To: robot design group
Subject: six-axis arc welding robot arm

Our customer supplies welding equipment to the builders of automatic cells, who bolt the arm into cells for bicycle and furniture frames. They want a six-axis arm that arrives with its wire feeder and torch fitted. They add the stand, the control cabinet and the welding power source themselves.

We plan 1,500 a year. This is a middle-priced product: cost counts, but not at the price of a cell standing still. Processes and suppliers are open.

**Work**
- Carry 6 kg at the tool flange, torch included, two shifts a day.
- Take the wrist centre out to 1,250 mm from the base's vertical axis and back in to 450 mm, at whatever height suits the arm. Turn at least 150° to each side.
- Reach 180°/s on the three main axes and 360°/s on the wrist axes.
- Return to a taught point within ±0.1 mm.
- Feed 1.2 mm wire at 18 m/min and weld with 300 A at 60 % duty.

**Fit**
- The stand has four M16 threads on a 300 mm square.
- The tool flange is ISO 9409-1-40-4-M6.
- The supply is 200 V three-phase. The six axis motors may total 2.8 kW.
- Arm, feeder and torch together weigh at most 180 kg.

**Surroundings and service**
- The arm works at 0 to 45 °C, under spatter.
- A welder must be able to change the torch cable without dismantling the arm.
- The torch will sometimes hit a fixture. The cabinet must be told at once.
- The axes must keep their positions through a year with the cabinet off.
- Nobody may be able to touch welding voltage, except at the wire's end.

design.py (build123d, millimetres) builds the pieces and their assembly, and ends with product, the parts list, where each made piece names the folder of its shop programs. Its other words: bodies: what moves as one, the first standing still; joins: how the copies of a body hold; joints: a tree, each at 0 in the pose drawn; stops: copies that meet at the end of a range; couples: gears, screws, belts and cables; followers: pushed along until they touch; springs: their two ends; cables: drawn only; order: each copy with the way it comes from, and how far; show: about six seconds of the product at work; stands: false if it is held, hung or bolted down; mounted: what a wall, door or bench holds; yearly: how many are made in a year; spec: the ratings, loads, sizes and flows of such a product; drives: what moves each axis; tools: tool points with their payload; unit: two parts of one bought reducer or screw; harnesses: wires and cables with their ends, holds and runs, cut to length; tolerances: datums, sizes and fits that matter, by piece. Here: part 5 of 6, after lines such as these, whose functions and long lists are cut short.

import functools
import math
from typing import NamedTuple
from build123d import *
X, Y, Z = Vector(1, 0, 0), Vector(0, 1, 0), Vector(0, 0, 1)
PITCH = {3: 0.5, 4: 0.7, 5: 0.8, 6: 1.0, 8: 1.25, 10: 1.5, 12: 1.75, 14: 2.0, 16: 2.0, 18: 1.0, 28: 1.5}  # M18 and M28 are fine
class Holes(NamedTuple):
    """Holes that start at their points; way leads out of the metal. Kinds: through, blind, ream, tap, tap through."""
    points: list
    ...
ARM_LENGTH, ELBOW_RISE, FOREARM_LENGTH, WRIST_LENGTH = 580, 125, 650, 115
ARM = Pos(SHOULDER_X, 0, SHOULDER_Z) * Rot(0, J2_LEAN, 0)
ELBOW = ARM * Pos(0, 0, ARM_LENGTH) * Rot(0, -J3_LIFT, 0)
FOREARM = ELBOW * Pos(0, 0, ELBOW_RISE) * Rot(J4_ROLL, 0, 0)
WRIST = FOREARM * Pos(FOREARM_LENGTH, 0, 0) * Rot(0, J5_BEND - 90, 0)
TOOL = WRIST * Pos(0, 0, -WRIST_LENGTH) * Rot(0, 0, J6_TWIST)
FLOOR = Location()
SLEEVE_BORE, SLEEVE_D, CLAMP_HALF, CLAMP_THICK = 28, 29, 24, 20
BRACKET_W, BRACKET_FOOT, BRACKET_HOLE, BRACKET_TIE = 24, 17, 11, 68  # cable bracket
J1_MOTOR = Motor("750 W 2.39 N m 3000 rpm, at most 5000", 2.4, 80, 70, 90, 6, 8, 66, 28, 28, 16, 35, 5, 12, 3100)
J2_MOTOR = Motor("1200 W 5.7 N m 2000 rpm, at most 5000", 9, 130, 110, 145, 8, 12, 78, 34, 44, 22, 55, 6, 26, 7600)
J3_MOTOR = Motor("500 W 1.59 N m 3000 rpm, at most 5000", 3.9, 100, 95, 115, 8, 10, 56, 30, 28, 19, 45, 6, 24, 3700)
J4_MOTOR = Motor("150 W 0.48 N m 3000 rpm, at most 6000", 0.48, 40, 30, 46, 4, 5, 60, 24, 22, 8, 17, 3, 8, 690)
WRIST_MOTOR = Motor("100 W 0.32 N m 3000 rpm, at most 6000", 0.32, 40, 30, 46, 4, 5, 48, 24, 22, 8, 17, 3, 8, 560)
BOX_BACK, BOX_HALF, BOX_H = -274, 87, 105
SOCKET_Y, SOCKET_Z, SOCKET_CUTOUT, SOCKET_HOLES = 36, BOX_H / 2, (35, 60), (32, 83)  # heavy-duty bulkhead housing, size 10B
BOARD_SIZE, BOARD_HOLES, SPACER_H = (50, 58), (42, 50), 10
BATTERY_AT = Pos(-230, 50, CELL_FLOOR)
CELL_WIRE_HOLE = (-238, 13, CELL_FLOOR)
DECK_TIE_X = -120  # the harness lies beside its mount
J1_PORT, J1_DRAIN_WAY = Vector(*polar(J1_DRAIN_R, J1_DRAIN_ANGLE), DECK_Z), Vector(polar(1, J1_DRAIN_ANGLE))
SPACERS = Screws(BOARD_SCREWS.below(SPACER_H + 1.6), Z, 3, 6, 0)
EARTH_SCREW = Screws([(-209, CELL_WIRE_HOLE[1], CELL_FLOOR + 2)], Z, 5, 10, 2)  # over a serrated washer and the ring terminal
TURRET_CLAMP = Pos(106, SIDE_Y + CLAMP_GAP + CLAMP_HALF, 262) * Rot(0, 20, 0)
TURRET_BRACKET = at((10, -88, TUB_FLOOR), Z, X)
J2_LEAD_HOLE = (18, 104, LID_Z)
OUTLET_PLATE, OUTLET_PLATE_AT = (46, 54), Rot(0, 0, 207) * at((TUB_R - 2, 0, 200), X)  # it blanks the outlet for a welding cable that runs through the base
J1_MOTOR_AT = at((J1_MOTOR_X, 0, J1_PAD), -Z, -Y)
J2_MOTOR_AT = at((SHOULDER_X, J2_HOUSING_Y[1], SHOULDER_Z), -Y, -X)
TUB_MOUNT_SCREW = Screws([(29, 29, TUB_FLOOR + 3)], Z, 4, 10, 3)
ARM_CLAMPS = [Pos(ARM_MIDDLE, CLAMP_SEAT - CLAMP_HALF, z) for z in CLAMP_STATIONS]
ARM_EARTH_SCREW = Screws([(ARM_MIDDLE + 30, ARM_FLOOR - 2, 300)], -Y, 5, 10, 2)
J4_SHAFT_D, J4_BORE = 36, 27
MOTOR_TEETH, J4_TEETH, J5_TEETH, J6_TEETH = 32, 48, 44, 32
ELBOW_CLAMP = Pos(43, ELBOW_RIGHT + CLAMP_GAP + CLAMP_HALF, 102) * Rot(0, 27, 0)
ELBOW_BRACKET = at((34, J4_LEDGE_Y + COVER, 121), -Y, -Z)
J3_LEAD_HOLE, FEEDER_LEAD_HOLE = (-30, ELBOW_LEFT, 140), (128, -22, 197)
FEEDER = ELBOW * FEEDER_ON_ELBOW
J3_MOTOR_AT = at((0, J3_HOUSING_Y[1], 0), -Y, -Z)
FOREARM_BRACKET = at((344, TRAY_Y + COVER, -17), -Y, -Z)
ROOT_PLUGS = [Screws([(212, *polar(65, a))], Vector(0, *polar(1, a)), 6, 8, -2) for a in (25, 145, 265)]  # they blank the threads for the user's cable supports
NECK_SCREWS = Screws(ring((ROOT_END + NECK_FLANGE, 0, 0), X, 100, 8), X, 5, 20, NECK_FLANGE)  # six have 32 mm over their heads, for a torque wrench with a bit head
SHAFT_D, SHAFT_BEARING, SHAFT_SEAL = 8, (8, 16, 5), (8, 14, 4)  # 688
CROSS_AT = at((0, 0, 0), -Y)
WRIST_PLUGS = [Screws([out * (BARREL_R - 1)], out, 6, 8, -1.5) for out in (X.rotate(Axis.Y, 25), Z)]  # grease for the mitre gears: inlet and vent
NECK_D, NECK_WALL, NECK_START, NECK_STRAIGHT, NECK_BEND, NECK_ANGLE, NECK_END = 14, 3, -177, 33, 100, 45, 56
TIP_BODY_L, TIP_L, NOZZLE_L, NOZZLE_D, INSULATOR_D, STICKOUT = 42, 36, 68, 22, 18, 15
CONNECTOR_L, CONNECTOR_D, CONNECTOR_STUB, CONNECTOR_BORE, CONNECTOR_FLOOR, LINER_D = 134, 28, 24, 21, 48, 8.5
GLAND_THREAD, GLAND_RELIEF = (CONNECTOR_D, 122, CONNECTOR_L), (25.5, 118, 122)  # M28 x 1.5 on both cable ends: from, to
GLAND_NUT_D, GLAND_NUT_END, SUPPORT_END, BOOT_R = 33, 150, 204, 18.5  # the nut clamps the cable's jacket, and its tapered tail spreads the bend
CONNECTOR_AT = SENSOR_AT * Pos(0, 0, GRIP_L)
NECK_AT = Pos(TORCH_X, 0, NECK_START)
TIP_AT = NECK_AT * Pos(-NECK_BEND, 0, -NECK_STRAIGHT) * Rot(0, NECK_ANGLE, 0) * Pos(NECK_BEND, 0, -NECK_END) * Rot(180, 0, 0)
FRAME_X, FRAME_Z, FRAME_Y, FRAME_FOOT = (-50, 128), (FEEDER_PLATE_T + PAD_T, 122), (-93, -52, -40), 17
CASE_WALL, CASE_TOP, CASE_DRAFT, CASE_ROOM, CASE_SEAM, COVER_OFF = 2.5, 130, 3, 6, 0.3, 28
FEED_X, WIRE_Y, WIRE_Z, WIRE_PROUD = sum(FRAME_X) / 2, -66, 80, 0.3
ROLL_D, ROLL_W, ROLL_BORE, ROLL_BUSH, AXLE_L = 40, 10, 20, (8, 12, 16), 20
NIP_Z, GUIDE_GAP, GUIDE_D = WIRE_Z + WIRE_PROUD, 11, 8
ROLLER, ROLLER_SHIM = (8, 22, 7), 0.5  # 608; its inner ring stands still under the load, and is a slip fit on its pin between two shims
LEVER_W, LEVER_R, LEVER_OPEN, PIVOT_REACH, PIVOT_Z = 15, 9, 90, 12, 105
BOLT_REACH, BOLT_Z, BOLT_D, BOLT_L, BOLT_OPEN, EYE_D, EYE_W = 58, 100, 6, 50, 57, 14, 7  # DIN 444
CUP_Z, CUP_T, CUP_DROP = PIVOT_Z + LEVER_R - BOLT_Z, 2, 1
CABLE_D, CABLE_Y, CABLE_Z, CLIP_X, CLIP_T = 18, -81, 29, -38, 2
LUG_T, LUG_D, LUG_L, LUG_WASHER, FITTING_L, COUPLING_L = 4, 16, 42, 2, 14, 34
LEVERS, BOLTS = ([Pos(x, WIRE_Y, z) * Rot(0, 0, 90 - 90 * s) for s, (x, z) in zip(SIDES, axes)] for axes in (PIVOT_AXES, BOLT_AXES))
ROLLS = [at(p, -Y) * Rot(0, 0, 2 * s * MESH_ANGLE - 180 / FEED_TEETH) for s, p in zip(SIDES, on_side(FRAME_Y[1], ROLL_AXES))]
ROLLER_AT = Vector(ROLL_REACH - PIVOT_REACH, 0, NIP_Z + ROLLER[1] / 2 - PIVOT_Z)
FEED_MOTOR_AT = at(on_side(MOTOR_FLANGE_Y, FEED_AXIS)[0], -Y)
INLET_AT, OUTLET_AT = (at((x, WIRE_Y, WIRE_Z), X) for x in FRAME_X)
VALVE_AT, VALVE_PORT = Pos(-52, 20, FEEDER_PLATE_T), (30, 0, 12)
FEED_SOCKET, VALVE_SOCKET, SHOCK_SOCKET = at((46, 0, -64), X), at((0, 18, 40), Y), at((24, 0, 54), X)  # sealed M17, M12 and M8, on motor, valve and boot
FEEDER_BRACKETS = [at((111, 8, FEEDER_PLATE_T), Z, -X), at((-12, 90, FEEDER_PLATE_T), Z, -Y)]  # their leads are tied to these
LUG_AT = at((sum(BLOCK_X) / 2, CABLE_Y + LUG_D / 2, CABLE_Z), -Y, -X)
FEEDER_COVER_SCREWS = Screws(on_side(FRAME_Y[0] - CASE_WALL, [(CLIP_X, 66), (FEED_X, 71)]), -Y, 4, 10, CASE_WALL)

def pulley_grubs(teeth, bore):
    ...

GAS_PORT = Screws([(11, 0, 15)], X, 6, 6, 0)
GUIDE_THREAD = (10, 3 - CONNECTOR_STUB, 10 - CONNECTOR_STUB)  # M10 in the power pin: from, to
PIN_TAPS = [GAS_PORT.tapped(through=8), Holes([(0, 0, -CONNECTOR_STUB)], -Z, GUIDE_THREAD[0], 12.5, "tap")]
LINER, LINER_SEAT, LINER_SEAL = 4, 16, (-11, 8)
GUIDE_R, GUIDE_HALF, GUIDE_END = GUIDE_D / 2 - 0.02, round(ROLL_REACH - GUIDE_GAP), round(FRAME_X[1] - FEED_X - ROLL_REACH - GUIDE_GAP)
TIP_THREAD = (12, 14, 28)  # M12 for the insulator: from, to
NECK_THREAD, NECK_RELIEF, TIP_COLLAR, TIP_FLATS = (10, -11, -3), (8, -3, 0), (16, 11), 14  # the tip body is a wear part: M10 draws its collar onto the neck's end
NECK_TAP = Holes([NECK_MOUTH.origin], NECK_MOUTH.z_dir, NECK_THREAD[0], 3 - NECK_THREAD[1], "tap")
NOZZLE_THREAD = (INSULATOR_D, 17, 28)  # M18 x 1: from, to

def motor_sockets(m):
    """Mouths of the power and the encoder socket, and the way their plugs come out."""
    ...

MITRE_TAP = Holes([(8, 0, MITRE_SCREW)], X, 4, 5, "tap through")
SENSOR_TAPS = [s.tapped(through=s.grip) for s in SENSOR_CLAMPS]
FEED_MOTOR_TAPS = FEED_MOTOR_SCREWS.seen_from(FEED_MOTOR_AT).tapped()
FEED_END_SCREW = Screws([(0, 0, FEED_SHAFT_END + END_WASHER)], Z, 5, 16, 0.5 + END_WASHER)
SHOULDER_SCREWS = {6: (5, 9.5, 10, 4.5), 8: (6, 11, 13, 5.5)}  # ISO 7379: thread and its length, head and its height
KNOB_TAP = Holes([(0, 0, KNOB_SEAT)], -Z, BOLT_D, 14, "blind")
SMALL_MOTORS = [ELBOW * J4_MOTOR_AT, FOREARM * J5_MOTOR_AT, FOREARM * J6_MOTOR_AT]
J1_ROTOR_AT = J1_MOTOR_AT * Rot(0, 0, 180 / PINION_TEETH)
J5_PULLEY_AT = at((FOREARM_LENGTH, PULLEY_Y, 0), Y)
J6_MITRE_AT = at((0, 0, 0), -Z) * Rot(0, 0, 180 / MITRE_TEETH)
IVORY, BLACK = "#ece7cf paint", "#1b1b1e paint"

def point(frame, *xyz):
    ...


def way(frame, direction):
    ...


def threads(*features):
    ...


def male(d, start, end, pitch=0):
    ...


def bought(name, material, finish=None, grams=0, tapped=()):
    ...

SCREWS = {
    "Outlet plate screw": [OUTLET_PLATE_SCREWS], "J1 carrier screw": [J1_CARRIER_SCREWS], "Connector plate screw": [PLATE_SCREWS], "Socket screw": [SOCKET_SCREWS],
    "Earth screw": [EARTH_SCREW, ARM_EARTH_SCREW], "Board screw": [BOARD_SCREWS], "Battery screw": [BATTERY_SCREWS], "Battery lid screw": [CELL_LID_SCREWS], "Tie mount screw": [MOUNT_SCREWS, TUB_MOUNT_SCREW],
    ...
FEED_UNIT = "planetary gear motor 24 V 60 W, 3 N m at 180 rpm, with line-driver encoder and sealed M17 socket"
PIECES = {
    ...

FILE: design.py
    "Roller shim": bought(f"shim ring 8 x 12 x {ROLLER_SHIM}", "steel", "steel"),
    "Socket": bought("heavy-duty bulkhead socket, size 10B, 42 crimp contacts, 250 V 10 A", "aluminium", "#85878a paint", 170),
    "Board spacer": bought("hexagon spacer M3 x 10, male-female", "brass", "brass", 2, male(3, 0, -SPACERS.length) + threads(Holes([(0, 0, SPACER_H)], Z, 3, 7))),
    "Battery": bought("encoder backup battery, primary lithium 3.6 V 3.6 Ah, fused, in a screw-down holder", "PP", "#2a4f9c plastic", 36),
    "Earth washer": bought("serrated earthing washer 5.3 x 10", "steel", "zinc steel"),
    "Tie mount": bought("screw-down cable tie mount 22 x 16", "PA6", "white plastic", 2),
    "Buffer": bought("urethane buffer sleeve 16 x 30 x 26", "TPU", "#c9b25a plastic", 15), "J1 buffer": bought("urethane buffer sleeve 14 x 24 x 24", "TPU", "#c9b25a plastic", 9),
    "Tube bush": bought("barbed push-in edge bush for a tube of 39 mm bore", "PA6", "black plastic", 8), "Wire grip": bought("split rubber clamp insert 29 x 12 with a rounded mouth", "rubber NBR", "black rubber", 8),
    "Lid grommet": bought("split cable grommet 7 x 30 for 1.5 mm sheet", "rubber NBR", "black rubber"), "Cover grommet": bought("split cable grommet 7 x 30 for 2 mm sheet", "rubber NBR", "black rubber"),
    "Feeder grommet": bought("split cable grommet 7 x 30 for an 8 mm wall", "rubber NBR", "black rubber"),
    "Cable boot": bought("insulating boot for a torch cable, feeder end, with a sealed M8 socket for its sensor cores", "rubber NBR", "#5aa6d6 plastic"), "Torch boot": bought("insulating boot for a torch cable, torch end", "rubber NBR", "black rubber"),
    "Air union": bought("blanking plug M16 for a spare air union", "brass", "brass", 55, male(16, 0, -14, 1.5)), "Union nut": {"bought": "ISO4035 M16x1.5"},
    "Motor pulley": bought("flanged timing pulley 3M, 32 teeth, bore 8 with keyway", "aluminium", "aluminium", 20, threads(pulley_grubs(MOTOR_TEETH, SHAFT_D))),
    "J4 pulley": bought(f"timing pulley 3M, {J4_TEETH} teeth, recessed {J4_SHAFT_D} and drilled for six M3", "aluminium", "aluminium"),
    **{f"{axis} pulley": bought(f"timing pulley 3M, {teeth} teeth, bore 8 with keyway", "aluminium", "aluminium", tapped=threads(pulley_grubs(teeth, SHAFT_D))) for axis, teeth in (("J5", J5_TEETH), ("J6", J6_TEETH))},
    **{f"{axis} belt": bought(f"toothed belt HTD {length}-3M-9", "rubber CR", "black rubber") for axis, length in (("J4", 225), ("J5", 432), ("J6", 618))},
    "Mitre gear": bought("hardened mitre gear, module 1, 20 teeth, bore 8 with keyway", "steel", "steel", 20, threads(MITRE_TAP)),
    **{f"Fork bearing {r} ring": bought("sealed ball bearing 6811-2RS, 55 x 72 x 9", "steel", "steel", 42) for r in ("inner", "outer")},
    **{f"Wheel bearing {r} ring": bought("open ball bearing 6811, 55 x 72 x 9", "steel", "steel", 42) for r in ("inner", "outer")},
    **{f"Shaft bearing {r} ring": {"bought": "BEARING 688"} for r in ("inner", "outer")}, **{f"Roller {r} ring": {"bought": "BEARING 608"} for r in ("inner", "outer")},
    "Flange pin": {"bought": "ISO2338 6x24"}, "Roller pin": {"bought": "ISO2338 8x14"}, "Rest pin": {"bought": "ISO2338 6x30"},
    "Forearm pin": {"bought": "ISO2338 5x16"}, "Neck index pin": {"bought": "ISO2338 3x10"},
    "Pressure knob": bought("insulating knurled knob with skirt and blind M6 insert", "PA6-GF30", "black plastic", 12, threads(KNOB_TAP)),
    "Pressure bolt": bought(f"eye bolt DIN 444 B M{BOLT_D} x {BOLT_L}", "steel", "zinc steel", 16, male(BOLT_D, BOLT_L - 18, BOLT_L)), "Lever wave washer": {"bought": "DIN137 M8"},
    **{name: bought(f"shoulder screw ISO 7379 {d} x {length}, M{SHOULDER_SCREWS[d][0]}, with locking patch", "steel", "blackened steel", tapped=male(SHOULDER_SCREWS[d][0], 0, -SHOULDER_SCREWS[d][1]))
       for name, d, length in (("Pivot screw", 8, LEVER_W + 1), ("Roll axle", 8, AXLE_L), ("Bolt pivot screw", BOLT_D, EYE_W + 1))},
    "Roll bush": bought("oiled sintered bronze bush ISO 2795 8 x 12 x 16", "sintered bronze", "bronze"),
    **{name: bought("insulating cap screw M4 x 10, polyamide", "PA6", "#8f9484 plastic", tapped=male(4, 0, -10)) for name in ("Feeder cover screw", "Feeder housing screw")},
    "Pressure spring": {"folder": "pressure_spring", "material": "spring steel", "finish": "steel"},
    "Shock sensor": bought("torch shock sensor with insulated slit clamps for neck and cable, 350 A, 30 N, opening contact 24 V", "aluminium", "#2c2c30 paint", 800, threads(*SENSOR_TAPS)),
    "Contact tip": bought("contact tip M6 for 1.2 mm wire", "copper", "copper", 14, male(6, 0, -7)),
    "Nozzle insulator": bought("nozzle insulator for a 350 A torch, M12 and M18 x 1, glass-bonded mica for 450 C", "ceramic", "#d8d2c4 plastic", 8,
                               threads(Holes([(0, 0, TIP_THREAD[2])], Z, TIP_THREAD[0], 17)) + male(*NOZZLE_THREAD)),
    "Liner seal": bought("gas seal sleeve for a jacketed 4 mm torch liner", "silicone", "black rubber"),

    "Gas diffuser": bought("ceramic gas diffuser for a 350 A torch", "ceramic", "#d8d2c4 plastic", 6), "Sensor hood": bought("insulating hood for the shock sensor's cable clamp", "silicone", "black rubber"),
    "Cable support": bought("cable gland cap nut M28 x 1.5 with clamping insert and bend protector, for 20 mm cable", "PA6", "black plastic", 28, threads(Holes([(0, 0, GLAND_THREAD[1])], -Z, CONNECTOR_D, 12.5))),
    "Conduit coupling": bought("insulated M12 end fitting, crimped on the 11 mm wire conduit", "PA6-GF30", "black plastic", 22, male(12, 0, 9)),
    "Feed motor": bought(FEED_UNIT, "steel", BLACK, 1400, threads(FEED_MOTOR_TAPS)), "Feed motor shaft": bought(FEED_UNIT, "steel", "steel", 55, threads(FEED_END_SCREW.tapped())),
    "Gas valve": bought("shielding gas solenoid valve 24 V 5 W, normally closed, with sealed M12 socket and push-in unions for 6 mm hose", "brass", BLACK, 190),
    "Gas fitting": bought("insulating push-in fitting M6 for 6 mm hose, thread sealed", "PBT-GF30", "black plastic", 3, male(GAS_PORT.d, 0, -GAS_PORT.length)),
    "Cable lug": bought("tinned tubular cable lug 70 mm2, M10", "copper", "zinc steel", 40), "Lug washer": bought("conical contact washer for M10, drawn flat", "steel", "zinc steel"),
    "Terminal cap": bought("push-on insulating cap for an M10 terminal screw", "silicone", "black rubber"),
    "Cable clip": bought("rubber-lined P-clip for 18 mm cable", "steel", "zinc steel", 14),
    "Insulating bush": bought("insulating shoulder bush for M6, thermoset laminate", "phenolic laminate", "#5a3a22 plastic"), "Bush washer": {"bought": "ISO7089 M6"},
    "Neck sleeve": bought("insulating silicone sleeve for a 14 mm torch neck", "silicone", "black rubber"),
}
PIECES["Tip body"]["threads"] = male(*TIP_THREAD) + male(*NECK_THREAD)
PIECES["Torch neck"]["threads"] = threads(NECK_TAP)
PIECES["Cable connector"]["threads"] = male(*GLAND_THREAD)
PIECES["Gas nozzle"]["threads"] = threads(Holes([(0, 0, 15)], -Z, INSULATOR_D, 16))
PIECES["Outlet guide"]["threads"] = male(*GUIDE_THREAD)
PIECES["Power pin"]["threads"] = threads(*PIN_TAPS) + male(*GLAND_THREAD)

BODIES = {"base": []}


def put(body, names, frame=FLOOR, direction=None, travel=40, **more):
    """A step of the assembly. It also books its copies to their body; "Name-1@body" names another."""
    copies = []
    for name in names.split(", "):
        copy, _, own = name.partition("@") if name[0] != "@" else (name, "", "")
        copies.append(copy)
        if copy[0] != "@":
            BODIES.setdefault(own or body, []).append(copy)
    return {"put": copies, **({"from": way(frame, direction), "travel": travel} if direction else {}), **more}


def screw_in(body, name, frame=FLOOR, which=0):
    pattern, first = SCREWS[name][which], sum(len(s.points) for s in SCREWS[name][:which])
    return put(body, ", ".join(f"{name}-{first + k + 1}" for k in range(len(pattern.points))), frame, pattern.way, pattern.length + 1)


def group(name, *order):
    return {"group": name, "steps": list(order)}


def motor_unit(body, axis, rotor, n=1):
    return put(body, f"{axis} stator-{n}, {axis} brake-{n}, {axis} encoder-{n}, {axis} rotor-{n}@{rotor}")


def lock_hub(body, n, place, travel=16):
    return put(body, f"Hub set screw with thread lock-{n}", place, X, travel)


def belt_drive(body, axis, n, seat, frame):
    motor, rotor = SMALL_MOTORS[n - 1], f"{axis} rotor"
    unit = motor_unit(body, "J4", rotor) if axis == "J4" else motor_unit(body, "Wrist", rotor, n - 1)
    return group(f"{axis} motor", unit, put(body, seat, motor, Z), screw_in(body, "Wrist motor screw", frame, n - 1), put(rotor, f"Motor pulley-{n}", motor, Z), lock_hub(rotor, n, motor))


def geared_motor(body, axis, place):
    rotor = f"{axis} rotor"
    return group(f"{axis} motor", motor_unit(body, axis, rotor), put(rotor, f"{axis} input gear-1", place, Z), screw_in(rotor, f"{axis} draw bolt with thread lock", place))


def copies_of(name, count):
    return ", ".join(f"{name}-{n + 1}" for n in range(count))


def roll_stand(n):
    """One driven roll of the feeder, with its lever and its pressure bolt."""
    roll, lever, bolt = f"drive roll {n}", f"pressure lever {n}", f"pressure bolt {n}"
    return [put(roll, f"Drive roll-{n}", FEEDER, -Y), screw_in(roll, "Drive roll screw", FEEDER * ROLLS[n - 1], n - 1),
            put(bolt, f"Pressure bolt-{n}", FEEDER, -Y, 50), put("elbow", f"Bolt pivot screw-{n}", FEEDER, -Y, 50),
            put(lever, f"@{lever}", FEEDER, Z, 70), put("elbow", f"Lever wave washer-{n}", FEEDER, -Y), put("elbow", f"Pivot screw-{n}", FEEDER, -Y, 50),
            put(f"spring cup {n}", f"Spring cup-{n}", FEEDER, Z, 50), put(bolt, f"Pressure spring-{n}", FEEDER, Z, 50), put(bolt, f"Pressure knob-{n}", FEEDER, Z, 50)]


def roll_groups(n):
    roll, lever = f"drive roll {n}", f"pressure lever {n}"
    return [group(roll, put(roll, f"Roll gear-{n}"), put(roll, f"Roll bush-{n}", FEEDER, -Y)),
            group(lever, put(lever, f"Pressure lever-{n}"), put(lever, f"Roller inner ring-{n}, Roller outer ring-{n}@pressure roller {n}", FEEDER, -Z),
                  put(lever, f"Roller shim-{2 * n - 1}, Roller shim-{2 * n}", FEEDER, -Z), put(lever, f"Roller pin-{n}", FEEDER, -Y))]


TIP, CROSS, FEED_SHAFT = TOOL * TIP_AT, WRIST * CROSS_AT, FEEDER * FEED_MOTOR_AT
ORDER = [
    put("base", "Base-1"), put("base", "J1 tube-1", FLOOR, Z, 140), put("base", "J1 carrier O-ring-1, J1 drain O-ring-1", FLOOR, Z, 140),
    put("base", "J1 stop pin-1", FLOOR, Z, 100), put("base", "J1 buffer-1", FLOOR, Z, 60),
    group("J1 wheel", put("J1 wheel", "J1 wheel-1"), put("J1 wheel", "Wheel bearing inner ring-1, Wheel bearing outer ring-1@turret", FLOOR, Z)),
    group("J1 reducer", put("base", "J1 carrier-1, J1 case-1@turret, J1 centre gear-1@J1 wheel"), put("turret", "J1 O-ring-1", FLOOR, Z),
          put("J1 wheel", "@J1 wheel", FLOOR, Z), screw_in("J1 wheel", "Wheel screw")),
    group("turret", put("turret", "Turret-1"), put("turret", "J1 stop pin-2", FLOOR, -Z, 90), put("turret", "J1 lip seal-1", FLOOR, -Z, 80), put("turret", "@J1 reducer", FLOOR, -Z, 80),
          screw_in("turret", "J1 case screw")),
    put("turret", "@turret", FLOOR, Z, 140), screw_in("base", "J1 carrier screw"),
    put("base", "Tie mount-1", FLOOR, -Z), screw_in("base", "Tie mount screw"),
    group("J1 motor", motor_unit("turret", "J1", "J1 rotor"), put("J1 rotor", "J1 pinion-1", FLOOR, -Z), put("J1 rotor", "End washer-1", FLOOR, -Z), screw_in("J1 rotor", "End screw with thread lock", J1_ROTOR_AT)),
    put("turret", "J1 motor O-ring-1", FLOOR, Z, 140), put("turret", "@J1 motor", FLOOR, Z, 180), screw_in("turret", "J1 motor screw"), put("turret", "Grease plug-1", FLOOR, Z, 120),
    put("base", "Grease plug-2", FLOOR, J1_DRAIN_WAY, 15), put("base", "Tube bush-1", FLOOR, -Z), put("base", "Tube bush-2", FLOOR, Z, 120),
    put("turret", "Cable bracket-1", FLOOR, Z, 140), screw_in("turret", "Cable bracket screw"), put("turret", "Tie mount-2", FLOOR, Z, 140), screw_in("turret", "Tie mount screw", FLOOR, 1),

    group("J2 reducer", put("turret", "J2 carrier-1, J2 case-1@lower arm"), put("turret", "J2 carrier O-ring-1", FLOOR, Y), put("lower arm", "J2 case O-ring-1", FLOOR, -Y)),
    put("turret", "@J2 reducer", FLOOR, -Y, 60), screw_in("turret", "J2 carrier screw"),
    put("turret", "J2 motor O-ring-1", FLOOR, Y), geared_motor("turret", "J2", J2_MOTOR_AT), put("turret", "@J2 motor", FLOOR, Y, 120), screw_in("turret", "J2 motor screw"), put("turret", "Grease plug-5", FLOOR, -X, 15),
    group("J2 stop", put("lower arm", "J2 stop pin-1"), put("lower arm", "Buffer-4", ARM, Y)),
    group("lower arm", put("lower arm", "Lower arm-1"), put("lower arm", copies_of("Buffer", 3), ARM, Y), put("lower arm", copies_of("Buffer pin", 3), ARM, Y, 60),
          put("lower arm", "@J2 stop", ARM, Y, 60), screw_in("lower arm", "J2 stop screw with thread lock", ARM), put("lower arm", "Grease plug-3, Grease plug-4", ARM, -Y)),
    put("lower arm", "@lower arm", ARM, -Y, 80), screw_in("lower arm", "J2 case screw", ARM),

    group("J3 reducer", put("elbow", "J3 case-1, J3 carrier-1@lower arm"), put("elbow", "J3 O-ring-1", ELBOW, Y), put("lower arm", "J3 carrier O-ring-1", ELBOW, -Y)),
    group("elbow", put("elbow", "Elbow housing-1"), put("elbow", "@J3 reducer", ELBOW, -Y, 100), screw_in("elbow", "J3 case screw", ELBOW)),
    put("elbow", "@elbow", ELBOW, Y, 120), screw_in("lower arm", "J3 carrier screw", ARM),
    put("elbow", "J3 motor O-ring-1", ELBOW, Y), geared_motor("elbow", "J3", ELBOW * J3_MOTOR_AT), put("elbow", "@J3 motor", ELBOW, Y, 120), screw_in("elbow", "J3 motor screw", ELBOW), put("elbow", "Grease plug-6", ELBOW, -X, 15),

    group("J4 reducer", put("elbow", "J4 case-1, J4 output-1@forearm, J4 wave generator-1@J4 input"), put("J4 input", "J4 pulley-1", ELBOW, -X), screw_in("J4 input", "J4 pulley screw with thread lock", ELBOW)),
    put("elbow", "@J4 reducer", ELBOW, X, 60), screw_in("elbow", "J4 case screw", ELBOW),
    put("elbow", "Cable bracket-2", ELBOW, Y, 110), screw_in("elbow", "Cable bracket screw", ELBOW, 1),
    belt_drive("elbow", "J4", 1, "Motor bracket-1", ELBOW), put("elbow", "@J4 motor", ELBOW, Y, 90), put("elbow", "J4 belt-1", in_place="wound"), screw_in("elbow", "Motor bracket screw with thread lock", ELBOW),
    put("forearm", "Forearm root-1", FOREARM, X, 60), screw_in("forearm", "Root screw", FOREARM), put("forearm", "J4 guard tube-1", FOREARM, X, 140),
    put("forearm", "Forearm pin-1", FOREARM, X), put("forearm", "Forearm-1", FOREARM, X),
    *[put("forearm", f"Service plug-{n}", FOREARM, plug.way, 12) for n, plug in enumerate(ROOT_PLUGS, 1)],
    *[put("forearm", f"Neck screw-{n}", path=[way(FOREARM, X * 22), way(FOREARM, Vector(0, p.Y, p.Z))]) for n, p in enumerate(NECK_SCREWS.points, 1)],

    put("wrist", "Wrist body-1", FOREARM, X, 140),
    put("forearm", "J5 case-1, J5 output-1@wrist, J5 wave generator-1@J5 input", FOREARM, Y, 50), screw_in("forearm", "J5 case screw", FOREARM), screw_in("wrist", "J5 output screw", WRIST),
    group("cross shaft", put("cross shaft", "Cross shaft-1"), put("wrist", "Shaft bearing outer ring-1, Shaft bearing inner ring-1@cross shaft", CROSS, -Z),
          put("cross shaft", "Shim ring-1", CROSS, -Z), put("cross shaft", "Hub key-1", CROSS, Y), put("cross shaft", "Mitre gear-1", CROSS, -Z), lock_hub("cross shaft", 6, CROSS)),
    group("journal", put("wrist", "Wrist journal-1"), put("wrist", "Fork bearing inner ring-1, Fork bearing outer ring-1@forearm", CROSS, -Z), put("wrist", "Journal O-ring-1", CROSS, -Z),
          put("wrist", "Cross shaft lip seal-1", CROSS, Z), put("cross shaft", "@cross shaft", CROSS, -Z, 60), put("wrist", "Shaft bearing outer ring-2, Shaft bearing inner ring-2@cross shaft", CROSS, Z),
          put("cross shaft", "Shim ring-2", CROSS, Z), put("cross shaft", "Shim ring-3", CROSS, Z), put("cross shaft", "Hub key-2", CROSS, Y), put("cross shaft", "J6 pulley-1", CROSS, Z), lock_hub("cross shaft", 5, CROSS)),
    put("wrist", "@journal", CROSS, Z, 60), screw_in("wrist", "Journal screw", WRIST),
    group("J6 reducer", put("wrist", "J6 case-1, J6 output-1@flange, J6 wave generator-1@J6 input"), put("wrist", "J6 O-ring-1", WRIST, Z, 70),
          put("J6 input", "Shim ring-4", WRIST, Z), put("J6 input", "Hub key-3", WRIST * J6_MITRE_AT, Y), put("J6 input", "Mitre gear-2", WRIST, Z), lock_hub("J6 input", 7, WRIST * J6_MITRE_AT)),
    put("wrist", "@J6 reducer", WRIST, -Z, 90), screw_in("wrist", "J6 case screw", WRIST), *[put("wrist", f"Wrist grease plug-{n}", WRIST, plug.way, 12) for n, plug in enumerate(WRIST_PLUGS, 1)],
    put("J5 input", "J5 pulley-1", FOREARM, Y), lock_hub("J5 input", 4, FOREARM * J5_PULLEY_AT, 20),
    put("forearm", "Cable bracket-3", FOREARM, Y, 100), screw_in("forearm", "Cable bracket screw", FOREARM, 2),

    put("base", "Board spacer-1, Board spacer-2, Board spacer-3, Board spacer-4", FLOOR, Z, 60), put("base", "Battery board-1", FLOOR, Z, 60), screw_in("base", "Board screw"),
    put("base", "Battery-1", FLOOR, Z, 60), screw_in("base", "Battery screw"), put("base", "Earth washer-1", FLOOR, Z, 60), put("lower arm", "Earth washer-2", ARM, -Y, 60),
    group("connector plate", put("base", "Connector plate-1"), put("base", "Air union-2, Air union-3", FLOOR, -X), put("base", "Union nut-2, Union nut-3", FLOOR, X),
          put("base", "Socket-1, Socket-2", FLOOR, -X), screw_in("base", "Socket screw")),
    put("turret", "Clamp half-1, Clamp half-2@lower arm, Clamp half-3@lower arm, Wide clamp half-1@elbow", FLOOR, -Y, 90),
    screw_in("turret", "Saddle screw"), screw_in("lower arm", "Saddle screw", ARM, 1), screw_in("elbow", "Saddle screw", ELBOW, 2),
    put("turret", "Wire grip-1, Wire grip-2@lower arm, Wire grip-3@lower arm, Wire grip-4@elbow", FLOOR, -Y, 70),
    put("turret", "Turret clamp cap-1", FLOOR, -Y, 70), screw_in("turret", "Clamp screw"), put("lower arm", "Clamp half-4, Clamp half-5", ARM, -Y, 70), screw_in("lower arm", "Clamp screw", ARM, 1),
    put("elbow", "Wide clamp half-2", ELBOW, -Y, 70), screw_in("elbow", "Clamp screw", ELBOW, 2), screw_in("lower arm", "Earth screw", ARM, 1),
    belt_drive("forearm", "J5", 2, "Motor plate-1", FOREARM), put("forearm", "@J5 motor", FOREARM, Y, 120), put("forearm", "J5 belt-1", in_place="wound"), screw_in("forearm", "Motor plate screw with thread lock", FOREARM),
    belt_drive("forearm", "J6", 3, "Motor plate-2", FOREARM), put("forearm", "@J6 motor", FOREARM, -Y, 120), put("forearm", "J6 belt-1", in_place="wound"), screw_in("forearm", "Motor plate screw with thread lock", FOREARM, 1),
    put("flange", "Tool flange-1", TOOL, -Z), screw_in("flange", "Flange screw", TOOL),

    *roll_groups(1), *roll_groups(2),
    group("feed motor", put("elbow", "Feed motor-1, Feed motor shaft-1@feed pinion"), put("elbow", "Motor flange-1", FEEDER, -Y), screw_in("elbow", "Feed motor screw", FEEDER)),
    group("feeder", put("elbow", "Feeder frame-1"), put("elbow", copies_of("Rest pin", 3), FEEDER, Y), put("elbow", "Feeder housing-1", FEEDER, Y), screw_in("elbow", "Feeder housing screw", FEEDER),
          put("elbow", "@feed motor", FEEDER, Y, 60), screw_in("elbow", "Motor flange screw with thread lock", FEEDER), put("elbow", "Feeder pad-1", FEEDER, -Z), put("elbow", "Feeder plate-1", FEEDER, -Z),
          put("elbow", copies_of("Insulating bush", 3), FEEDER, Z), put("elbow", copies_of("Bush washer", 3), FEEDER, Z), screw_in("elbow", "Feeder frame screw with thread lock", FEEDER),
          put("feed pinion", "Feed pinion-1", FEEDER, -Y), put("feed pinion", "End washer-2", FEEDER, -Y), screw_in("feed pinion", "End screw with thread lock", FEED_SHAFT, 1),
          put("drive roll 1", "@drive roll 1", FEEDER, -Y, 50), put("drive roll 2", "@drive roll 2", FEEDER, -Y, 50), put("elbow", copies_of("Roll axle", 2), FEEDER, -Y, 60),
          put("elbow", "Centre guide-1", FEEDER, X), put("elbow", "Inlet guide-1", FEEDER, -X, 60), put("elbow", copies_of("Guide set screw", 2), FEEDER, -Y, 30), put("elbow", "Conduit coupling-1", FEEDER, -X),
          put("elbow", "Power block-1", FEEDER, -Y, 50), screw_in("elbow", "Power block screw", FEEDER), *roll_stand(1), *roll_stand(2),
          put("elbow", "Cable bracket-4, Cable bracket-5", FEEDER, Z), *[screw_in("elbow", "Cable bracket screw", FEEDER, n) for n in (3, 4)],
          put("elbow", "Gas valve-1", FEEDER, Z), screw_in("elbow", "Valve screw with thread lock", FEEDER), put("elbow", "Cable hook-1", FEEDER, Z, 30), screw_in("elbow", "Hook screw with thread lock", FEEDER)),
    put("elbow", "@feeder", FEEDER, Z, 60), put("elbow", copies_of("Feeder plate screw", 4), FEEDER, Z, 140),
    put("elbow", "Cable lug-1", FEEDER, -Y), put("elbow", "Lug washer-1", FEEDER, -Y), screw_in("elbow", "Lug screw", FEEDER), put("elbow", "Terminal cap-1", FEEDER, -Y),
    put("elbow", "Cable clip-1", FEEDER, -Y), screw_in("elbow", "Cable clip screw", FEEDER),

    screw_in("base", "Earth screw"), put("base", "@connector plate", FLOOR, -X), screw_in("base", "Connector plate screw"),
    put("lower arm", "Arm cover-1", ARM, -Y), screw_in("lower arm", "Arm cover screw", ARM),
    put("elbow", "Elbow cover-1", ELBOW, -Y), screw_in("elbow", "Elbow cover screw", ELBOW),
    put("elbow", "Motor cover-1", ELBOW, Y), put("elbow", "Cover grommet-1", ELBOW, Y), put("elbow", "Feeder grommet-1", ELBOW, Z, 15), screw_in("elbow", "Motor cover screw", ELBOW),
    put("turret", copies_of("Lifting point washer", 2), FLOOR, Z), put("turret", copies_of("Lifting point bolt", 2), FLOOR, Z), put("turret", "Lifting point plug-1", FLOOR, Z, 20),
    put("turret", "Lid gasket-1", FLOOR, Z, 50), put("turret", "Turret lid-1", FLOOR, Z, 50), put("turret", "Lid grommet-1", FLOOR, Z), screw_in("turret", "Turret lid screw"),
    group("turret cover", put("turret", "Turret cover-1"), put("turret", "Air union-1", FLOOR, -Y), put("turret", "Union nut-1", FLOOR, Y)),
    put("turret", "@turret cover", FLOOR, -Y, 100), screw_in("turret", "Turret cover screw"), put("turret", "Outlet plate-1", OUTLET_PLATE_AT, Z, 20), screw_in("turret", "Outlet plate screw"),
    put("base", "Battery lid-1", FLOOR, Z), screw_in("base", "Battery lid screw"), put("base", "Stand earth bolt-1", FLOOR, -Y, 15),
    put("forearm", "Forearm cover-1", FOREARM, Y), screw_in("forearm", "Forearm cover screw", FOREARM), put("forearm", "Forearm cover-2", FOREARM, -Y), screw_in("forearm", "Forearm cover screw", FOREARM, 1),

    group("torch", put("flange", "Torch bracket-1"), put("flange", "Flange pin-1", TOOL, Z), put("flange", "Shock sensor-1", TOOL, X), screw_in("flange", "Sensor screw", TOOL)),
    put("flange", "@torch", TOOL, -Z), screw_in("flange", "Torch bracket screw", TOOL),
    group("neck", put("flange", "Torch neck-1"), put("flange", "Neck shank-1", TOOL, Z), put("flange", "Neck index pin-1", TOOL, Z),
          put("flange", "Neck sleeve-1", along="Torch neck-1"), put("flange", "Collar cap-1", along="Neck sleeve-1"), put("flange", "Gas O-ring-2", TOOL, Z)),
    put("flange", "@neck", TOOL, -Z, 50), screw_in("flange", "Neck clamp screw", TOOL),
    group("cable end", put("flange", "Cable connector-1"), put("flange", "Torch boot-1", TOOL, -Z, 170), put("flange", "Cable support-1", TOOL, Z), put("flange", "Gas O-ring-1", TOOL, -Z)),
    put("flange", "@cable end", TOOL, Z), screw_in("flange", "Cable clamp screw", TOOL), put("flange", "Sensor hood-1", TOOL, Z, 230),
    put("flange", "Tip body-1", TIP, Z), put("flange", "Nozzle insulator-1", TIP, Z, 55), put("flange", "Contact tip-1", TIP, Z), put("flange", "Gas diffuser-1", TIP, Z, 55), put("flange", "Gas nozzle-1", TIP, Z, 80),
    group("outlet", put("elbow", "Power pin-1"), put("elbow", "Cable boot-1", FEEDER, -X, 160), put("elbow", "Cable support-2", FEEDER, X),
          put("elbow", "Liner seal-1", FEEDER, -X), put("elbow", "Outlet guide-1", FEEDER, -X), put("elbow", "Gas fitting-1", FEEDER, Y)),
    put("elbow", "@outlet", FEEDER, X), screw_in("elbow", "Cable clamp screw", FEEDER, 1), put("feeder cover", "Feeder cover-1", FEEDER, -Y),
    *[put(f"cover screw {n}", f"Feeder cover screw-{n}", FEEDER, -Y, 11) for n in (1, 2)],
]

# Supply, all from the controller's cabinet, which also holds the six servo amplifiers and the two-channel stop circuit that cuts them:
#   power socket: 200 V three-phase servo outputs (J1 4.4 A, J2 9.1 A, J3 3.2 A, J4 1.4 A, J5 and J6 0.9 A each; three times that at peak), earth,
#                 24 V brake outputs (0.3 to 0.8 A), and 24 V for the feed motor (3 A) and the gas valve (0.2 A)
#   signal socket: 5 V and a serial pair for each encoder (0.1 A); the feed motor's encoder; the 24 V loop of the shock sensor, which goes on in the torch cable
#   battery board: 3.6 V from the battery to each encoder, 50 uA each while the cabinet is off
# The welding current (350 A at 60 % duty) comes from the power source to the lug, and goes through power block, power pin, torch cable, connector,
# neck shank, neck, tip body and contact tip to the wire; it returns by the work lead. The gas joins it in the power pin.
SERVOS = {  # copy that carries the sockets, its place, motor, phase wire, amps, brake amps
    "J1": ("J1 brake-1", J1_MOTOR_AT, J1_MOTOR, "AWG18", 4.4, 0.4), "J2": ("J2 brake-1", J2_MOTOR_AT, J2_MOTOR, "AWG16", 9.1, 0.8),
    "J3": ("J3 brake-1", ELBOW * J3_MOTOR_AT, J3_MOTOR, "AWG18", 3.2, 0.5),
    "J4": ("J4 brake-1", SMALL_MOTORS[0], J4_MOTOR, "AWG20", 1.4, 0.3),
    **{f"J{n + 4}": (f"Wrist brake-{n}", SMALL_MOTORS[n], WRIST_MOTOR, "AWG20", 0.9, 0.3) for n in (1, 2)},
}
ENDS, WIRES, ENCODER_CABLES = {}, [], []
SIGNAL_PAIR = {"kind": "2x0.14 screened twisted-pair robot cable", "d": 2.6, "from": "signal"}
for n, (axis, (copy, place, motor, gauge, amps, brake_amps)) in enumerate(SERVOS.items()):
    mouths, out = motor_sockets(motor)
    plugs = ("M17 6", "M12 8") if motor.box > 20 else ("Mini-Fit 2x3" if motor.large else "Micro-Fit 2x3", "JST PHD 2x4")
    for end, mouth, plug in zip(("power", "encoder"), mouths, plugs):
        ENDS[f"{axis} {end}"] = {"on": copy, "by": plug, "at": point(place, mouth), "out": way(place, out), "row": way(place, out.cross(Z)), "keyed": f"marked {axis}, cut to length"}
    for k, (net, wire, load) in enumerate([("U", f"{gauge} PTFE 600 V red", amps), ("V", f"{gauge} PTFE 600 V white", amps), ("W", f"{gauge} PTFE 600 V black", amps),
                                           ("PE", f"{gauge} PTFE 600 V green-yellow", 0), ("BRK+", "AWG20 PTFE 600 V orange", brake_amps), ("BRK-", "AWG20 PTFE 600 V grey", brake_amps)], 1):
        WIRES.append([f"{axis}_{net}", f"power.{6 * n + k}", f"{axis} power.{k}", wire, load])
    WIRES += [[f"{axis}_{net}", f"signal.{4 * n + k}", f"{axis} encoder.{k}", f"AWG24 PTFE {colour}", 0.1] for k, (net, colour) in enumerate([("5V", "red"), ("0V", "black")], 1)]
    cores = [[f"{axis}_{net}", str(4 * n + k), str(k), colour, 0.02] for k, (net, colour) in enumerate([("SD+", "blue"), ("SD-", "violet")], 3)]
    ENCODER_CABLES.append({**SIGNAL_PAIR, "to": f"{axis} encoder", "cores": [*cores, [f"{axis}_SCREEN", str(33 + n), "8", "green", 0]]})
    WIRES += [[f"BAT{n + 1}", f"backup.{2 * n + 1}", f"{axis} encoder.5", "AWG26 PTFE brown", 0.001], ["GND", f"backup.{2 * n + 2}", f"{axis} encoder.6", "AWG26 PTFE white", 0.001]]
WIRES += [["FEED+", "power.37", "feeder.1", "AWG20 PTFE 600 V red", 3], ["FEED-", "power.38", "feeder.2", "AWG20 PTFE 600 V black", 3],
          ["FEED_5V", "signal.25", "feeder.3", "AWG24 PTFE red", 0.05], ["FEED_0V", "signal.26", "feeder.4", "AWG24 PTFE black", 0.05],
          ["GAS+", "power.39", "valve.1", "AWG20 PTFE 600 V orange", 0.2], ["GAS-", "power.40", "valve.2", "AWG20 PTFE 600 V grey", 0.2],
          ["PE", "power.41", "earth.1", "AWG18 PTFE 600 V green-yellow", 0], ["PE", "power.42", "arm earth.1", "AWG18 PTFE 600 V green-yellow", 0]]
ENCODER_CABLES += [{**SIGNAL_PAIR, "to": "feeder",
                    "cores": [["FEED_A+", "27", "5", "blue", 0.02], ["FEED_A-", "28", "6", "violet", 0.02], ["FEED_SCREEN", "39", "8", "green", 0]]},
                   {**SIGNAL_PAIR, "to": "shock",
                    "cores": [["SHOCK_A", "29", "1", "yellow", 0.01], ["SHOCK_B", "30", "2", "pink", 0.01], ["SHOCK_SCREEN", "40", "3", "green", 0]]}]


def hold(frame, xyz, along, **by):
    return {**by, "at": point(frame, *xyz), "along": way(frame, along)}


def round_plug(copy, plug, mouth):
    return {"on": copy, "by": plug, "at": point(mouth, 0, 0, 0), "out": way(mouth, Z), "row": way(mouth, X), "after": "@outlet"}


def covered(cover, *via):
    return {"via": list(via), "cover": cover}


SERVICE_LOOP = [(-210, 40, 70), (-185, 56, 48), (-212, 62, 24), (-238, 36, 20), (-220, 7, 21)]
HARNESSES = [
    {"name": "Arm", "after": "Wire grip-4",
     "ends": {**ENDS, "backup": {"board": "Battery board-1", "ref": "J3"},
              **{end: {"on": "Connector plate-1", "drawn": f"Socket-{n}", "by": "heavy-duty 42", "amps": 10, "fitted_in_place": True, "keyed": "by coding pins",
                       "at": [BOX_BACK + 11, s * SOCKET_Y, SOCKET_Z], "out": [1, 0, 0], "row": [0, 0, 1]} for end, n, s in (("power", 1, -1), ("signal", 2, 1))},
              "earth": {"on": "Earth washer-1", "by": "ring M5", "at": point(FLOOR, EARTH_SCREW.below(1)[0]), "out": [-1, 0, 0], "row": [0, 0, 1]},
              "arm earth": {"on": "Earth washer-2", "by": "ring M5", "at": point(ARM, ARM_EARTH_SCREW.below(1)[0]), "out": way(ARM, -Z), "row": way(ARM, -Y)},
              "shock": round_plug("Cable boot-1", "M8 3", FEEDER * OUTLET_AT * SHOCK_SOCKET), "feeder": round_plug("Feed motor-1", "M17 8", FEED_SHAFT * FEED_SOCKET),
              "valve": round_plug("Gas valve-1", "M12 4", FEEDER * VALVE_AT * VALVE_SOCKET)},
     "holds": {"box": hold(FLOOR, (-195, 0, 22), X), "deck": hold(FLOOR, (DECK_TIE_X, 3, 15), X, tie="Tie mount-1"),
               "turret": hold(TURRET_BRACKET, (-10, 0, BRACKET_TIE), -Y, tie="Cable bracket-1"), "turret fork": hold(TURRET_BRACKET, (-10, -18, BRACKET_TIE), -Y, body="turret"),
               "tub": hold(FLOOR, TUB_MOUNT_SCREW.below(-9)[0], Y, tie="Tie mount-2"),
               "lid": hold(FLOOR, J2_LEAD_HOLE, Z, by="Lid grommet-1"), "J2 fork": hold(FLOOR, Vector(J2_LEAD_HOLE) + Z * 20, Z, body="turret"),
               # Each clamp holds both the sleeve's cuff and, by its wire grip, the bundle itself: 12.9 mm of wires in a rubber bore of 12.
               "clamp 1": hold(TURRET_CLAMP, (0, 0, 0), Z, by="Turret clamp cap-1"), "clamp 2": hold(ARM * ARM_CLAMPS[0], (0, 0, 0), Z, by="Clamp half-4"),
               "clamp 3": hold(ARM * ARM_CLAMPS[1], (0, 0, 0), Z, by="Clamp half-5"), "clamp 4": hold(ELBOW * ELBOW_CLAMP, (0, 0, 0), Z, by="Wide clamp half-2"),
               "arm fork": hold(ARM * ARM_CLAMPS[0], (0, 0, 60), Z, body="lower arm"),
               "elbow fork": hold(ELBOW, (20, -55, 160), -X, body="elbow"), "elbow": hold(ELBOW * ELBOW_BRACKET, (-4, 0, BRACKET_TIE), Y, tie="Cable bracket-2"),
               "cover": hold(ELBOW, J3_LEAD_HOLE, Y, by="Cover grommet-1"), "J3 fork": hold(ELBOW, (-100, 104, 10), -Z, body="elbow"),
               "roof": hold(ELBOW, Vector(FEEDER_LEAD_HOLE) - Z * 4, Z, by="Feeder grommet-1"), "feeder fork": hold(FEEDER * FEEDER_BRACKETS[0], (-4, -16, BRACKET_TIE), -Y, body="elbow"),
               **{f"feeder tie {n}": hold(FEEDER * p, (-4, 0, BRACKET_TIE), -Y, tie=f"Cable bracket-{n + 3}") for n, p in enumerate(FEEDER_BRACKETS, 1)},
               "forearm": hold(FOREARM * FOREARM_BRACKET, (-4, 0, BRACKET_TIE), Y, tie="Cable bracket-3"), "forearm fork": hold(FOREARM, (412, 0, -29), X, body="forearm")},
     # Both sockets have a service loop, so that their plate comes 150 mm off the base.
     "runs": [*[covered("ties", end, 235, *[[x, s * y, z] for x, y, z in SERVICE_LOOP], "box") for end, s in (("power", -1), ("signal", 1))],
              ["earth", 125, point(FLOOR, Vector(CELL_WIRE_HOLE) + (5, 0, -25)), "box"],
              ["backup", 195, point(FLOOR, Vector(CELL_WIRE_HOLE) + Z * 15), point(FLOOR, Vector(CELL_WIRE_HOLE) - Z * 25), "box"],
              # J1 twists the 385 mm between its two ties, of which the rise and its two bends, 260 mm, take most: 650 degrees a metre at worst. The screened pairs bear 690, the single wires 1000 and more.
              ["box", 77, "deck"], covered("braid", "deck", 385, [-50, 0, 14], [-6, 0, 42], [0, 0, 100], [0, 2, 180], [0, -35, 226], "turret"), ["turret", 18, "turret fork", 147, [45, -158, 212], "clamp 1"],
              ["turret fork", 110, "J1 power"], ["turret fork", 115, "J1 encoder"],
              covered("sleeve", "turret fork", 215, [36, -110, 208], [36, -30, 180], "tub", 135, [22, 88, 195], "lid", 20, "J2 fork"), covered("sleeve", "J2 fork", 116, "J2 power"), covered("sleeve", "J2 fork", 124, "J2 encoder"),
              # Across J2 and J3 the wires lie loose in a smooth, limp spatter sleeve of silicone-coated glass braid, and fill a fifth of it, so that each finds its own bend.
              covered(f"sleeve {SLEEVE_BORE}", "clamp 1", 354, "clamp 2"), ["clamp 2", 60, "arm fork", 171, "clamp 3"], covered(f"sleeve {SLEEVE_BORE}", "clamp 3", 299, "clamp 4"), ["arm fork", 75, "arm earth"],
              ["clamp 4", 135, point(ELBOW, 68, -85, 155), "elbow fork", 145, point(ELBOW, -25, -25, 140), "elbow", 318, point(ELBOW, 125, 0, ELBOW_RISE), point(FOREARM, 225, 0, 0), "forearm", 76, "forearm fork"],
              covered("sleeve", "elbow fork", 170, point(ELBOW, -30, 0, 160), "cover", 185, "J3 fork"), covered("sleeve", "J3 fork", 95, "J3 power"), covered("sleeve", "J3 fork", 102, "J3 encoder"),
              ["elbow fork", 100, "J4 power"], ["elbow fork", 90, "J4 encoder"],
              covered("sleeve", "elbow fork", 215, point(ELBOW, 10, -25, 175), point(ELBOW, 110, -20, 165), "roof", 150, point(FEEDER, 130, -28, 30), "feeder tie 1", 16, "feeder fork"),
              covered("sleeve", "feeder fork", 135, point(FEEDER, 140, 62, 78), point(FEEDER, 168, 50, 55), "feeder"), covered("sleeve", "feeder fork", 140, point(FEEDER, 150, 52, 88), "shock"),
              covered("sleeve", "feeder fork", 170, point(FEEDER, 70, 86, 80), "feeder tie 2", 70, "valve"),
              ["forearm fork", 65, "J5 power"], ["forearm fork", 70, "J5 encoder"], ["forearm fork", 60, "J6 power"], ["forearm fork", 115, "J6 encoder"]],
     "wires": WIRES, "cables": ENCODER_CABLES},
    {"name": "Battery lead", "after": "Battery screw-1",
     "ends": {"cell": {"on": "Battery-1", "by": "lead", "at": point(BATTERY_AT, 18, 0, 24), "out": [0, 0, 1], "row": [1, 0, 0], "pitch": 2}, "board": {"board": "Battery board-1", "ref": "J1"}},
     "runs": [["cell", 95, "board"]],
     "wires": [["CELL_A", "cell.1", "board.1", "AWG26 red", 0.001], ["GND", "cell.2", "board.2", "AWG26 black", 0.001]]},
    {"name": "Gas hose", "after": "Cable clamp screw-2",
     "ends": {"valve": {"on": "Gas valve-1", "by": "fitting", "at": point(FEEDER * VALVE_AT, VALVE_PORT), "out": way(FEEDER, X)},
              "pin": {"on": "Gas fitting-1", "by": "fitting", "at": point(FEEDER * OUTLET_AT, GAS_PORT.below(-FITTING_L)[0]), "out": way(FEEDER, Y)}},
     "runs": [["valve", 265, point(FEEDER, -2, 20, 52), point(FEEDER, FEED_X, 12, 82), point(FEEDER, 105, -4, 80), "pin"]],
     "cables": [{"kind": "PU hose 6x4", "d": 6, "from": "valve", "to": "pin"}]},
]


def through(body, frame, xyz, direction):
    return [body, point(frame, *xyz), way(frame, Vector(direction).normalized())]


SENSOR = TOOL * CONNECTOR_AT
CABLES = [
    # The torch cable is a Bowden liner for the welding wire, with gas tube, sensor cores and copper braid round it.
    # Tube and braid are sealed and soldered into power pin and connector, whose gland nuts grip its jacket, and the cores end in the blue boot's socket; it is drawn as one cord
    {"d": 20, "finish": "black rubber", "through": [through("elbow", FEEDER * OUTLET_AT, (0, 0, CONNECTOR_L - 5), Z), through("elbow", FEEDER * OUTLET_AT, (0, 0, SUPPORT_END), Z), through("elbow", ELBOW, (640, -150, 520), (1, -0.2, -0.15)),
                                                    through("flange", SENSOR, (0, 0, CONNECTOR_L + 150), -Z), through("flange", SENSOR, (0, 0, CONNECTOR_L - 5), -Z)]},
    # Its sensor cores leave it in a loop.
    {"d": 2.5, "finish": "black rubber", "through": [through("flange", SENSOR, *spot) for spot in (((0, -9, SUPPORT_END + 6), (0, -1, -0.3)), ((8, -38, 170), -Z), ((4, -21, 108), -Z), ((0, -31, -15), -Z), ((0, -26, -38), (0, 1, -1)))]},
    # The wire conduit is a Bowden liner from the spool stand. The cell's post that carries it and the power cable is left out
    {"d": 11, "finish": "black rubber", "through": [through("elbow", FEEDER, (FRAME_X[0] - COUPLING_L + 2, WIRE_Y, WIRE_Z), -X), through("elbow", FEEDER, (-160, -72, 88), (-1, -0.1, -0.3)), through("elbow", FEEDER, (-228, -100, -60), (-0.3, 0, -1)),
                                                    through("base", FLOOR, (33, -120, 706), (-1, 0, -0.4)), through("base", FLOOR, (-250, -118, 600), (-0.15, 0, -1)), through("base", FLOOR, (-310, -118, 6), -Z)]},
    # The welding power cable runs under the rolls to its clip, and drops behind the arm.
    {"d": 18, "finish": "black rubber", "through": [through("elbow", FEEDER * LUG_AT, (LUG_L, 0, LUG_D / 2), X), through("elbow", FEEDER, (FRAME_X[0] - 10, CABLE_Y, CABLE_Z), -X),
                                                    through("elbow", FEEDER, (-150, -8, 22), (-0.7, 1, -0.5)), through("elbow", FEEDER, (-195, 70, -80), (-0.2, 0.1, -1)),
                                                    through("lower arm", FLOOR, (230, -10, 765), (-0.8, -0.8, -1)), through("base", FLOOR, (55, -138, 689), (-1, -0.2, -0.15)), through("base", FLOOR, (-254, -138, 593), (-0.15, 0, -1)), through("base", FLOOR, (-310, -138, 9), -Z)]},
    # The gas hose from the cylinder's flow regulator comes along it, and leaves it for the valve.
    {"d": 6, "finish": "black rubber", "through": [through("elbow", FEEDER * VALVE_AT, (-VALVE_PORT[0], 0, VALVE_PORT[2]), -X), through("elbow", FEEDER, (-184, 74, -80), (-0.3, 0.1, -1))]},
    # The Bowden liner, in its gas-tight jacket, goes on at both ends: through its seal into the outlet guide, and through the neck to the contact tip.
    {"d": LINER, "finish": "steel", "through": [through("elbow", FEEDER * OUTLET_AT, (0, 0, z), Z) for z in (GUIDE_THREAD[2] - LINER_SEAT, CONNECTOR_L - 5)]},
    {"d": LINER, "finish": "steel", "through": [through("flange", SENSOR, (0, 0, CONNECTOR_L - 5), -Z), through("flange", TOOL * NECK_AT, (0, 0, -NECK_STRAIGHT), -Z),
                                                *[through("flange", TIP, (0, 0, z), Z) for z in (-NECK_END, TIP_BODY_L - 7)]]},
    # The welding wire, between the rolls and at the tip. It lifts the pressure rollers by 0.3 mm; here they rest on the rolls
    {"d": 1.2, "finish": "copper", "through": [through("elbow", FEEDER, (x, WIRE_Y, NIP_Z - 0.55), X) for x in (FRAME_X[0] + GUIDE_END - 5, FRAME_X[1] - GUIDE_END + 5)]},
    {"d": 1.2, "finish": "copper", "through": [through("flange", TIP, (0, 0, TIP_BODY_L + TIP_L - 2), Z), through("flange", TIP, (0, 0, TIP_BODY_L + TIP_L + STICKOUT), Z)]},
]


def hinge(name, on, moves, frame, axis, span=None, drawn=0, **more):
    return {"name": name, "type": "hinge", "on": on, "moves": moves, "at": point(frame, 0, 0, 0), "axis": way(frame, axis), **({"range": [end - drawn for end in span]} if span else {}), **more}

UNSCREWED = {f"cover screw {n}": round(360 * COVER_OFF / PITCH[FEEDER_COVER_SCREWS.d]) for n in (1, 2)}  # they are taken right out
UNCOVERED = {**UNSCREWED, "feeder cover": COVER_OFF}
COVER_JOINTS = [
    *[{**hinge(name, "elbow", name, FEEDER * Pos(p), -Y, (0, end)), "type": "screw", "pitch": PITCH[FEEDER_COVER_SCREWS.d], "comes_out": True} for (name, end), p in zip(UNSCREWED.items(), FEEDER_COVER_SCREWS.points)],
    {**hinge("feeder cover", "elbow", "feeder cover", FEEDER * Pos(FEEDER_COVER_SCREWS.points[1]), -Y, (0, COVER_OFF)), "type": "slide", "comes_out": True, "after": UNSCREWED,
     "holds_by": ["Feeder cover screw-2", "Feeder cover-1"]},
]


def roll_joints(n):
    lever, bolt = FEEDER * LEVERS[n - 1], FEEDER * BOLTS[n - 1]
    return [hinge(f"drive roll {n}", "elbow", f"drive roll {n}", FEEDER * ROLLS[n - 1], Z),
            hinge(f"pressure bolt {n}", "elbow", f"pressure bolt {n}", bolt, Y, (0, BOLT_OPEN), after=UNCOVERED, holds_by=[f"Spring cup-{n}", f"Pressure lever-{n}"]),
            {"name": f"spring cup {n}", "type": "slide", "on": f"pressure bolt {n}", "moves": f"spring cup {n}", "at": point(bolt, 0, 0, CUP_Z), "axis": way(bolt, Z), "range": [-CUP_DROP, 1]},
            hinge(f"pressure lever {n}", "elbow", f"pressure lever {n}", lever, -Y, (0, LEVER_OPEN), after={**UNCOVERED, f"pressure bolt {n}": BOLT_OPEN}, holds_by=[f"Lever wave washer-{n}", f"Pressure lever-{n}"]),
            hinge(f"pressure roller {n}", f"pressure lever {n}", f"pressure roller {n}", lever * Pos(ROLLER_AT), Y)]


def drive(joint, motor, rated, peak, speed, n=1, **more):
    return {"joint": joint, "by": [f"{motor} stator-{n}", f"{motor} rotor-{n}"], "rated": rated, "peak": peak, "speed": speed, "brake": True, **more}


# A straight seam of 660 mm, 1250 mm in front of the robot and 560 mm up, with the torch pushed at 15 degrees: angles, seconds, arc on.
SEAM = [((-25, -17, -19, 12, -50, 88, 0), 1.4, False), ((-25, -21, -49, 24, -71, 109, 0), 0.8, False),
        ((-13, -28, -57, 18, -80, 96, 360), 1, True), ((1, -30, -60, 3, -87, 73, 720), 1, True), ((15, -27, -56, -21, -89, 42, 1080), 1, True),
        ((24, -32, -28, -28, -55, 33, 1080), 0.8, False), ((0, 0, 0, 0, 0, 0, 1080), 1.4, False)]

product = {
    "name": "Six-axis arc welding robot arm",
    "yearly": 1500,
    "pieces": PIECES,
    "bodies": BODIES,
    "joins": [["J1 tube-1", "Base-1", "press"], ["J1 lip seal-1", "Turret-1", "press"], ["J4 guard tube-1", "Forearm root-1", "press"],
              ["Fork bearing inner ring-1", "Wrist journal-1", "press"], ["Wheel bearing inner ring-1", "J1 wheel-1", "press"], ["Cross shaft lip seal-1", "Wrist journal-1", "press"],
              *[[f"Shaft bearing inner ring-{n}", "Cross shaft-1", "press"] for n in (1, 2)],
              ["J1 stop pin-1", "Base-1", "press"], ["J1 stop pin-2", "Turret-1", "press"], ["J1 buffer-1", "J1 stop pin-1", "press"], *[[f"Buffer pin-{n}", "Lower arm-1", "press"] for n in (1, 2, 3)],
              *[[f"Tube bush-{n}", "J1 tube-1", "press"] for n in (1, 2)],
              ["Flange pin-1", "Torch bracket-1", "press"], ["Forearm pin-1", "Forearm root-1", "press"], ["Neck index pin-1", "Neck shank-1", "press"],
              *[[f"{a}-{n}", f"{b}-{n}", "press"] for n in (1, 2) for a, b in (("Roller pin", "Pressure lever"), ("Roll bush", "Roll gear"))],
              *[[f"Rest pin-{n}", "Feeder frame-1", "press"] for n in (1, 2, 3)], ["Liner seal-1", "Power pin-1", "press"],
              ["Power pin-1", "Power block-1", "clamp"], ["Cable connector-1", "Shock sensor-1", "clamp"], ["Neck shank-1", "Shock sensor-1", "clamp"],
              ["Neck shank-1", "Torch neck-1", "solder"],  # silver-brazed by torch
              ["Neck sleeve-1", "Torch neck-1", "press"], ["Collar cap-1", "Neck sleeve-1", "press"], ["Sensor hood-1", "Torch boot-1", "press"],
              ["Terminal cap-1", "Lug screw-1", "press"], ["Cable boot-1", "Power pin-1", "press"], ["Torch boot-1", "Cable connector-1", "press"]],
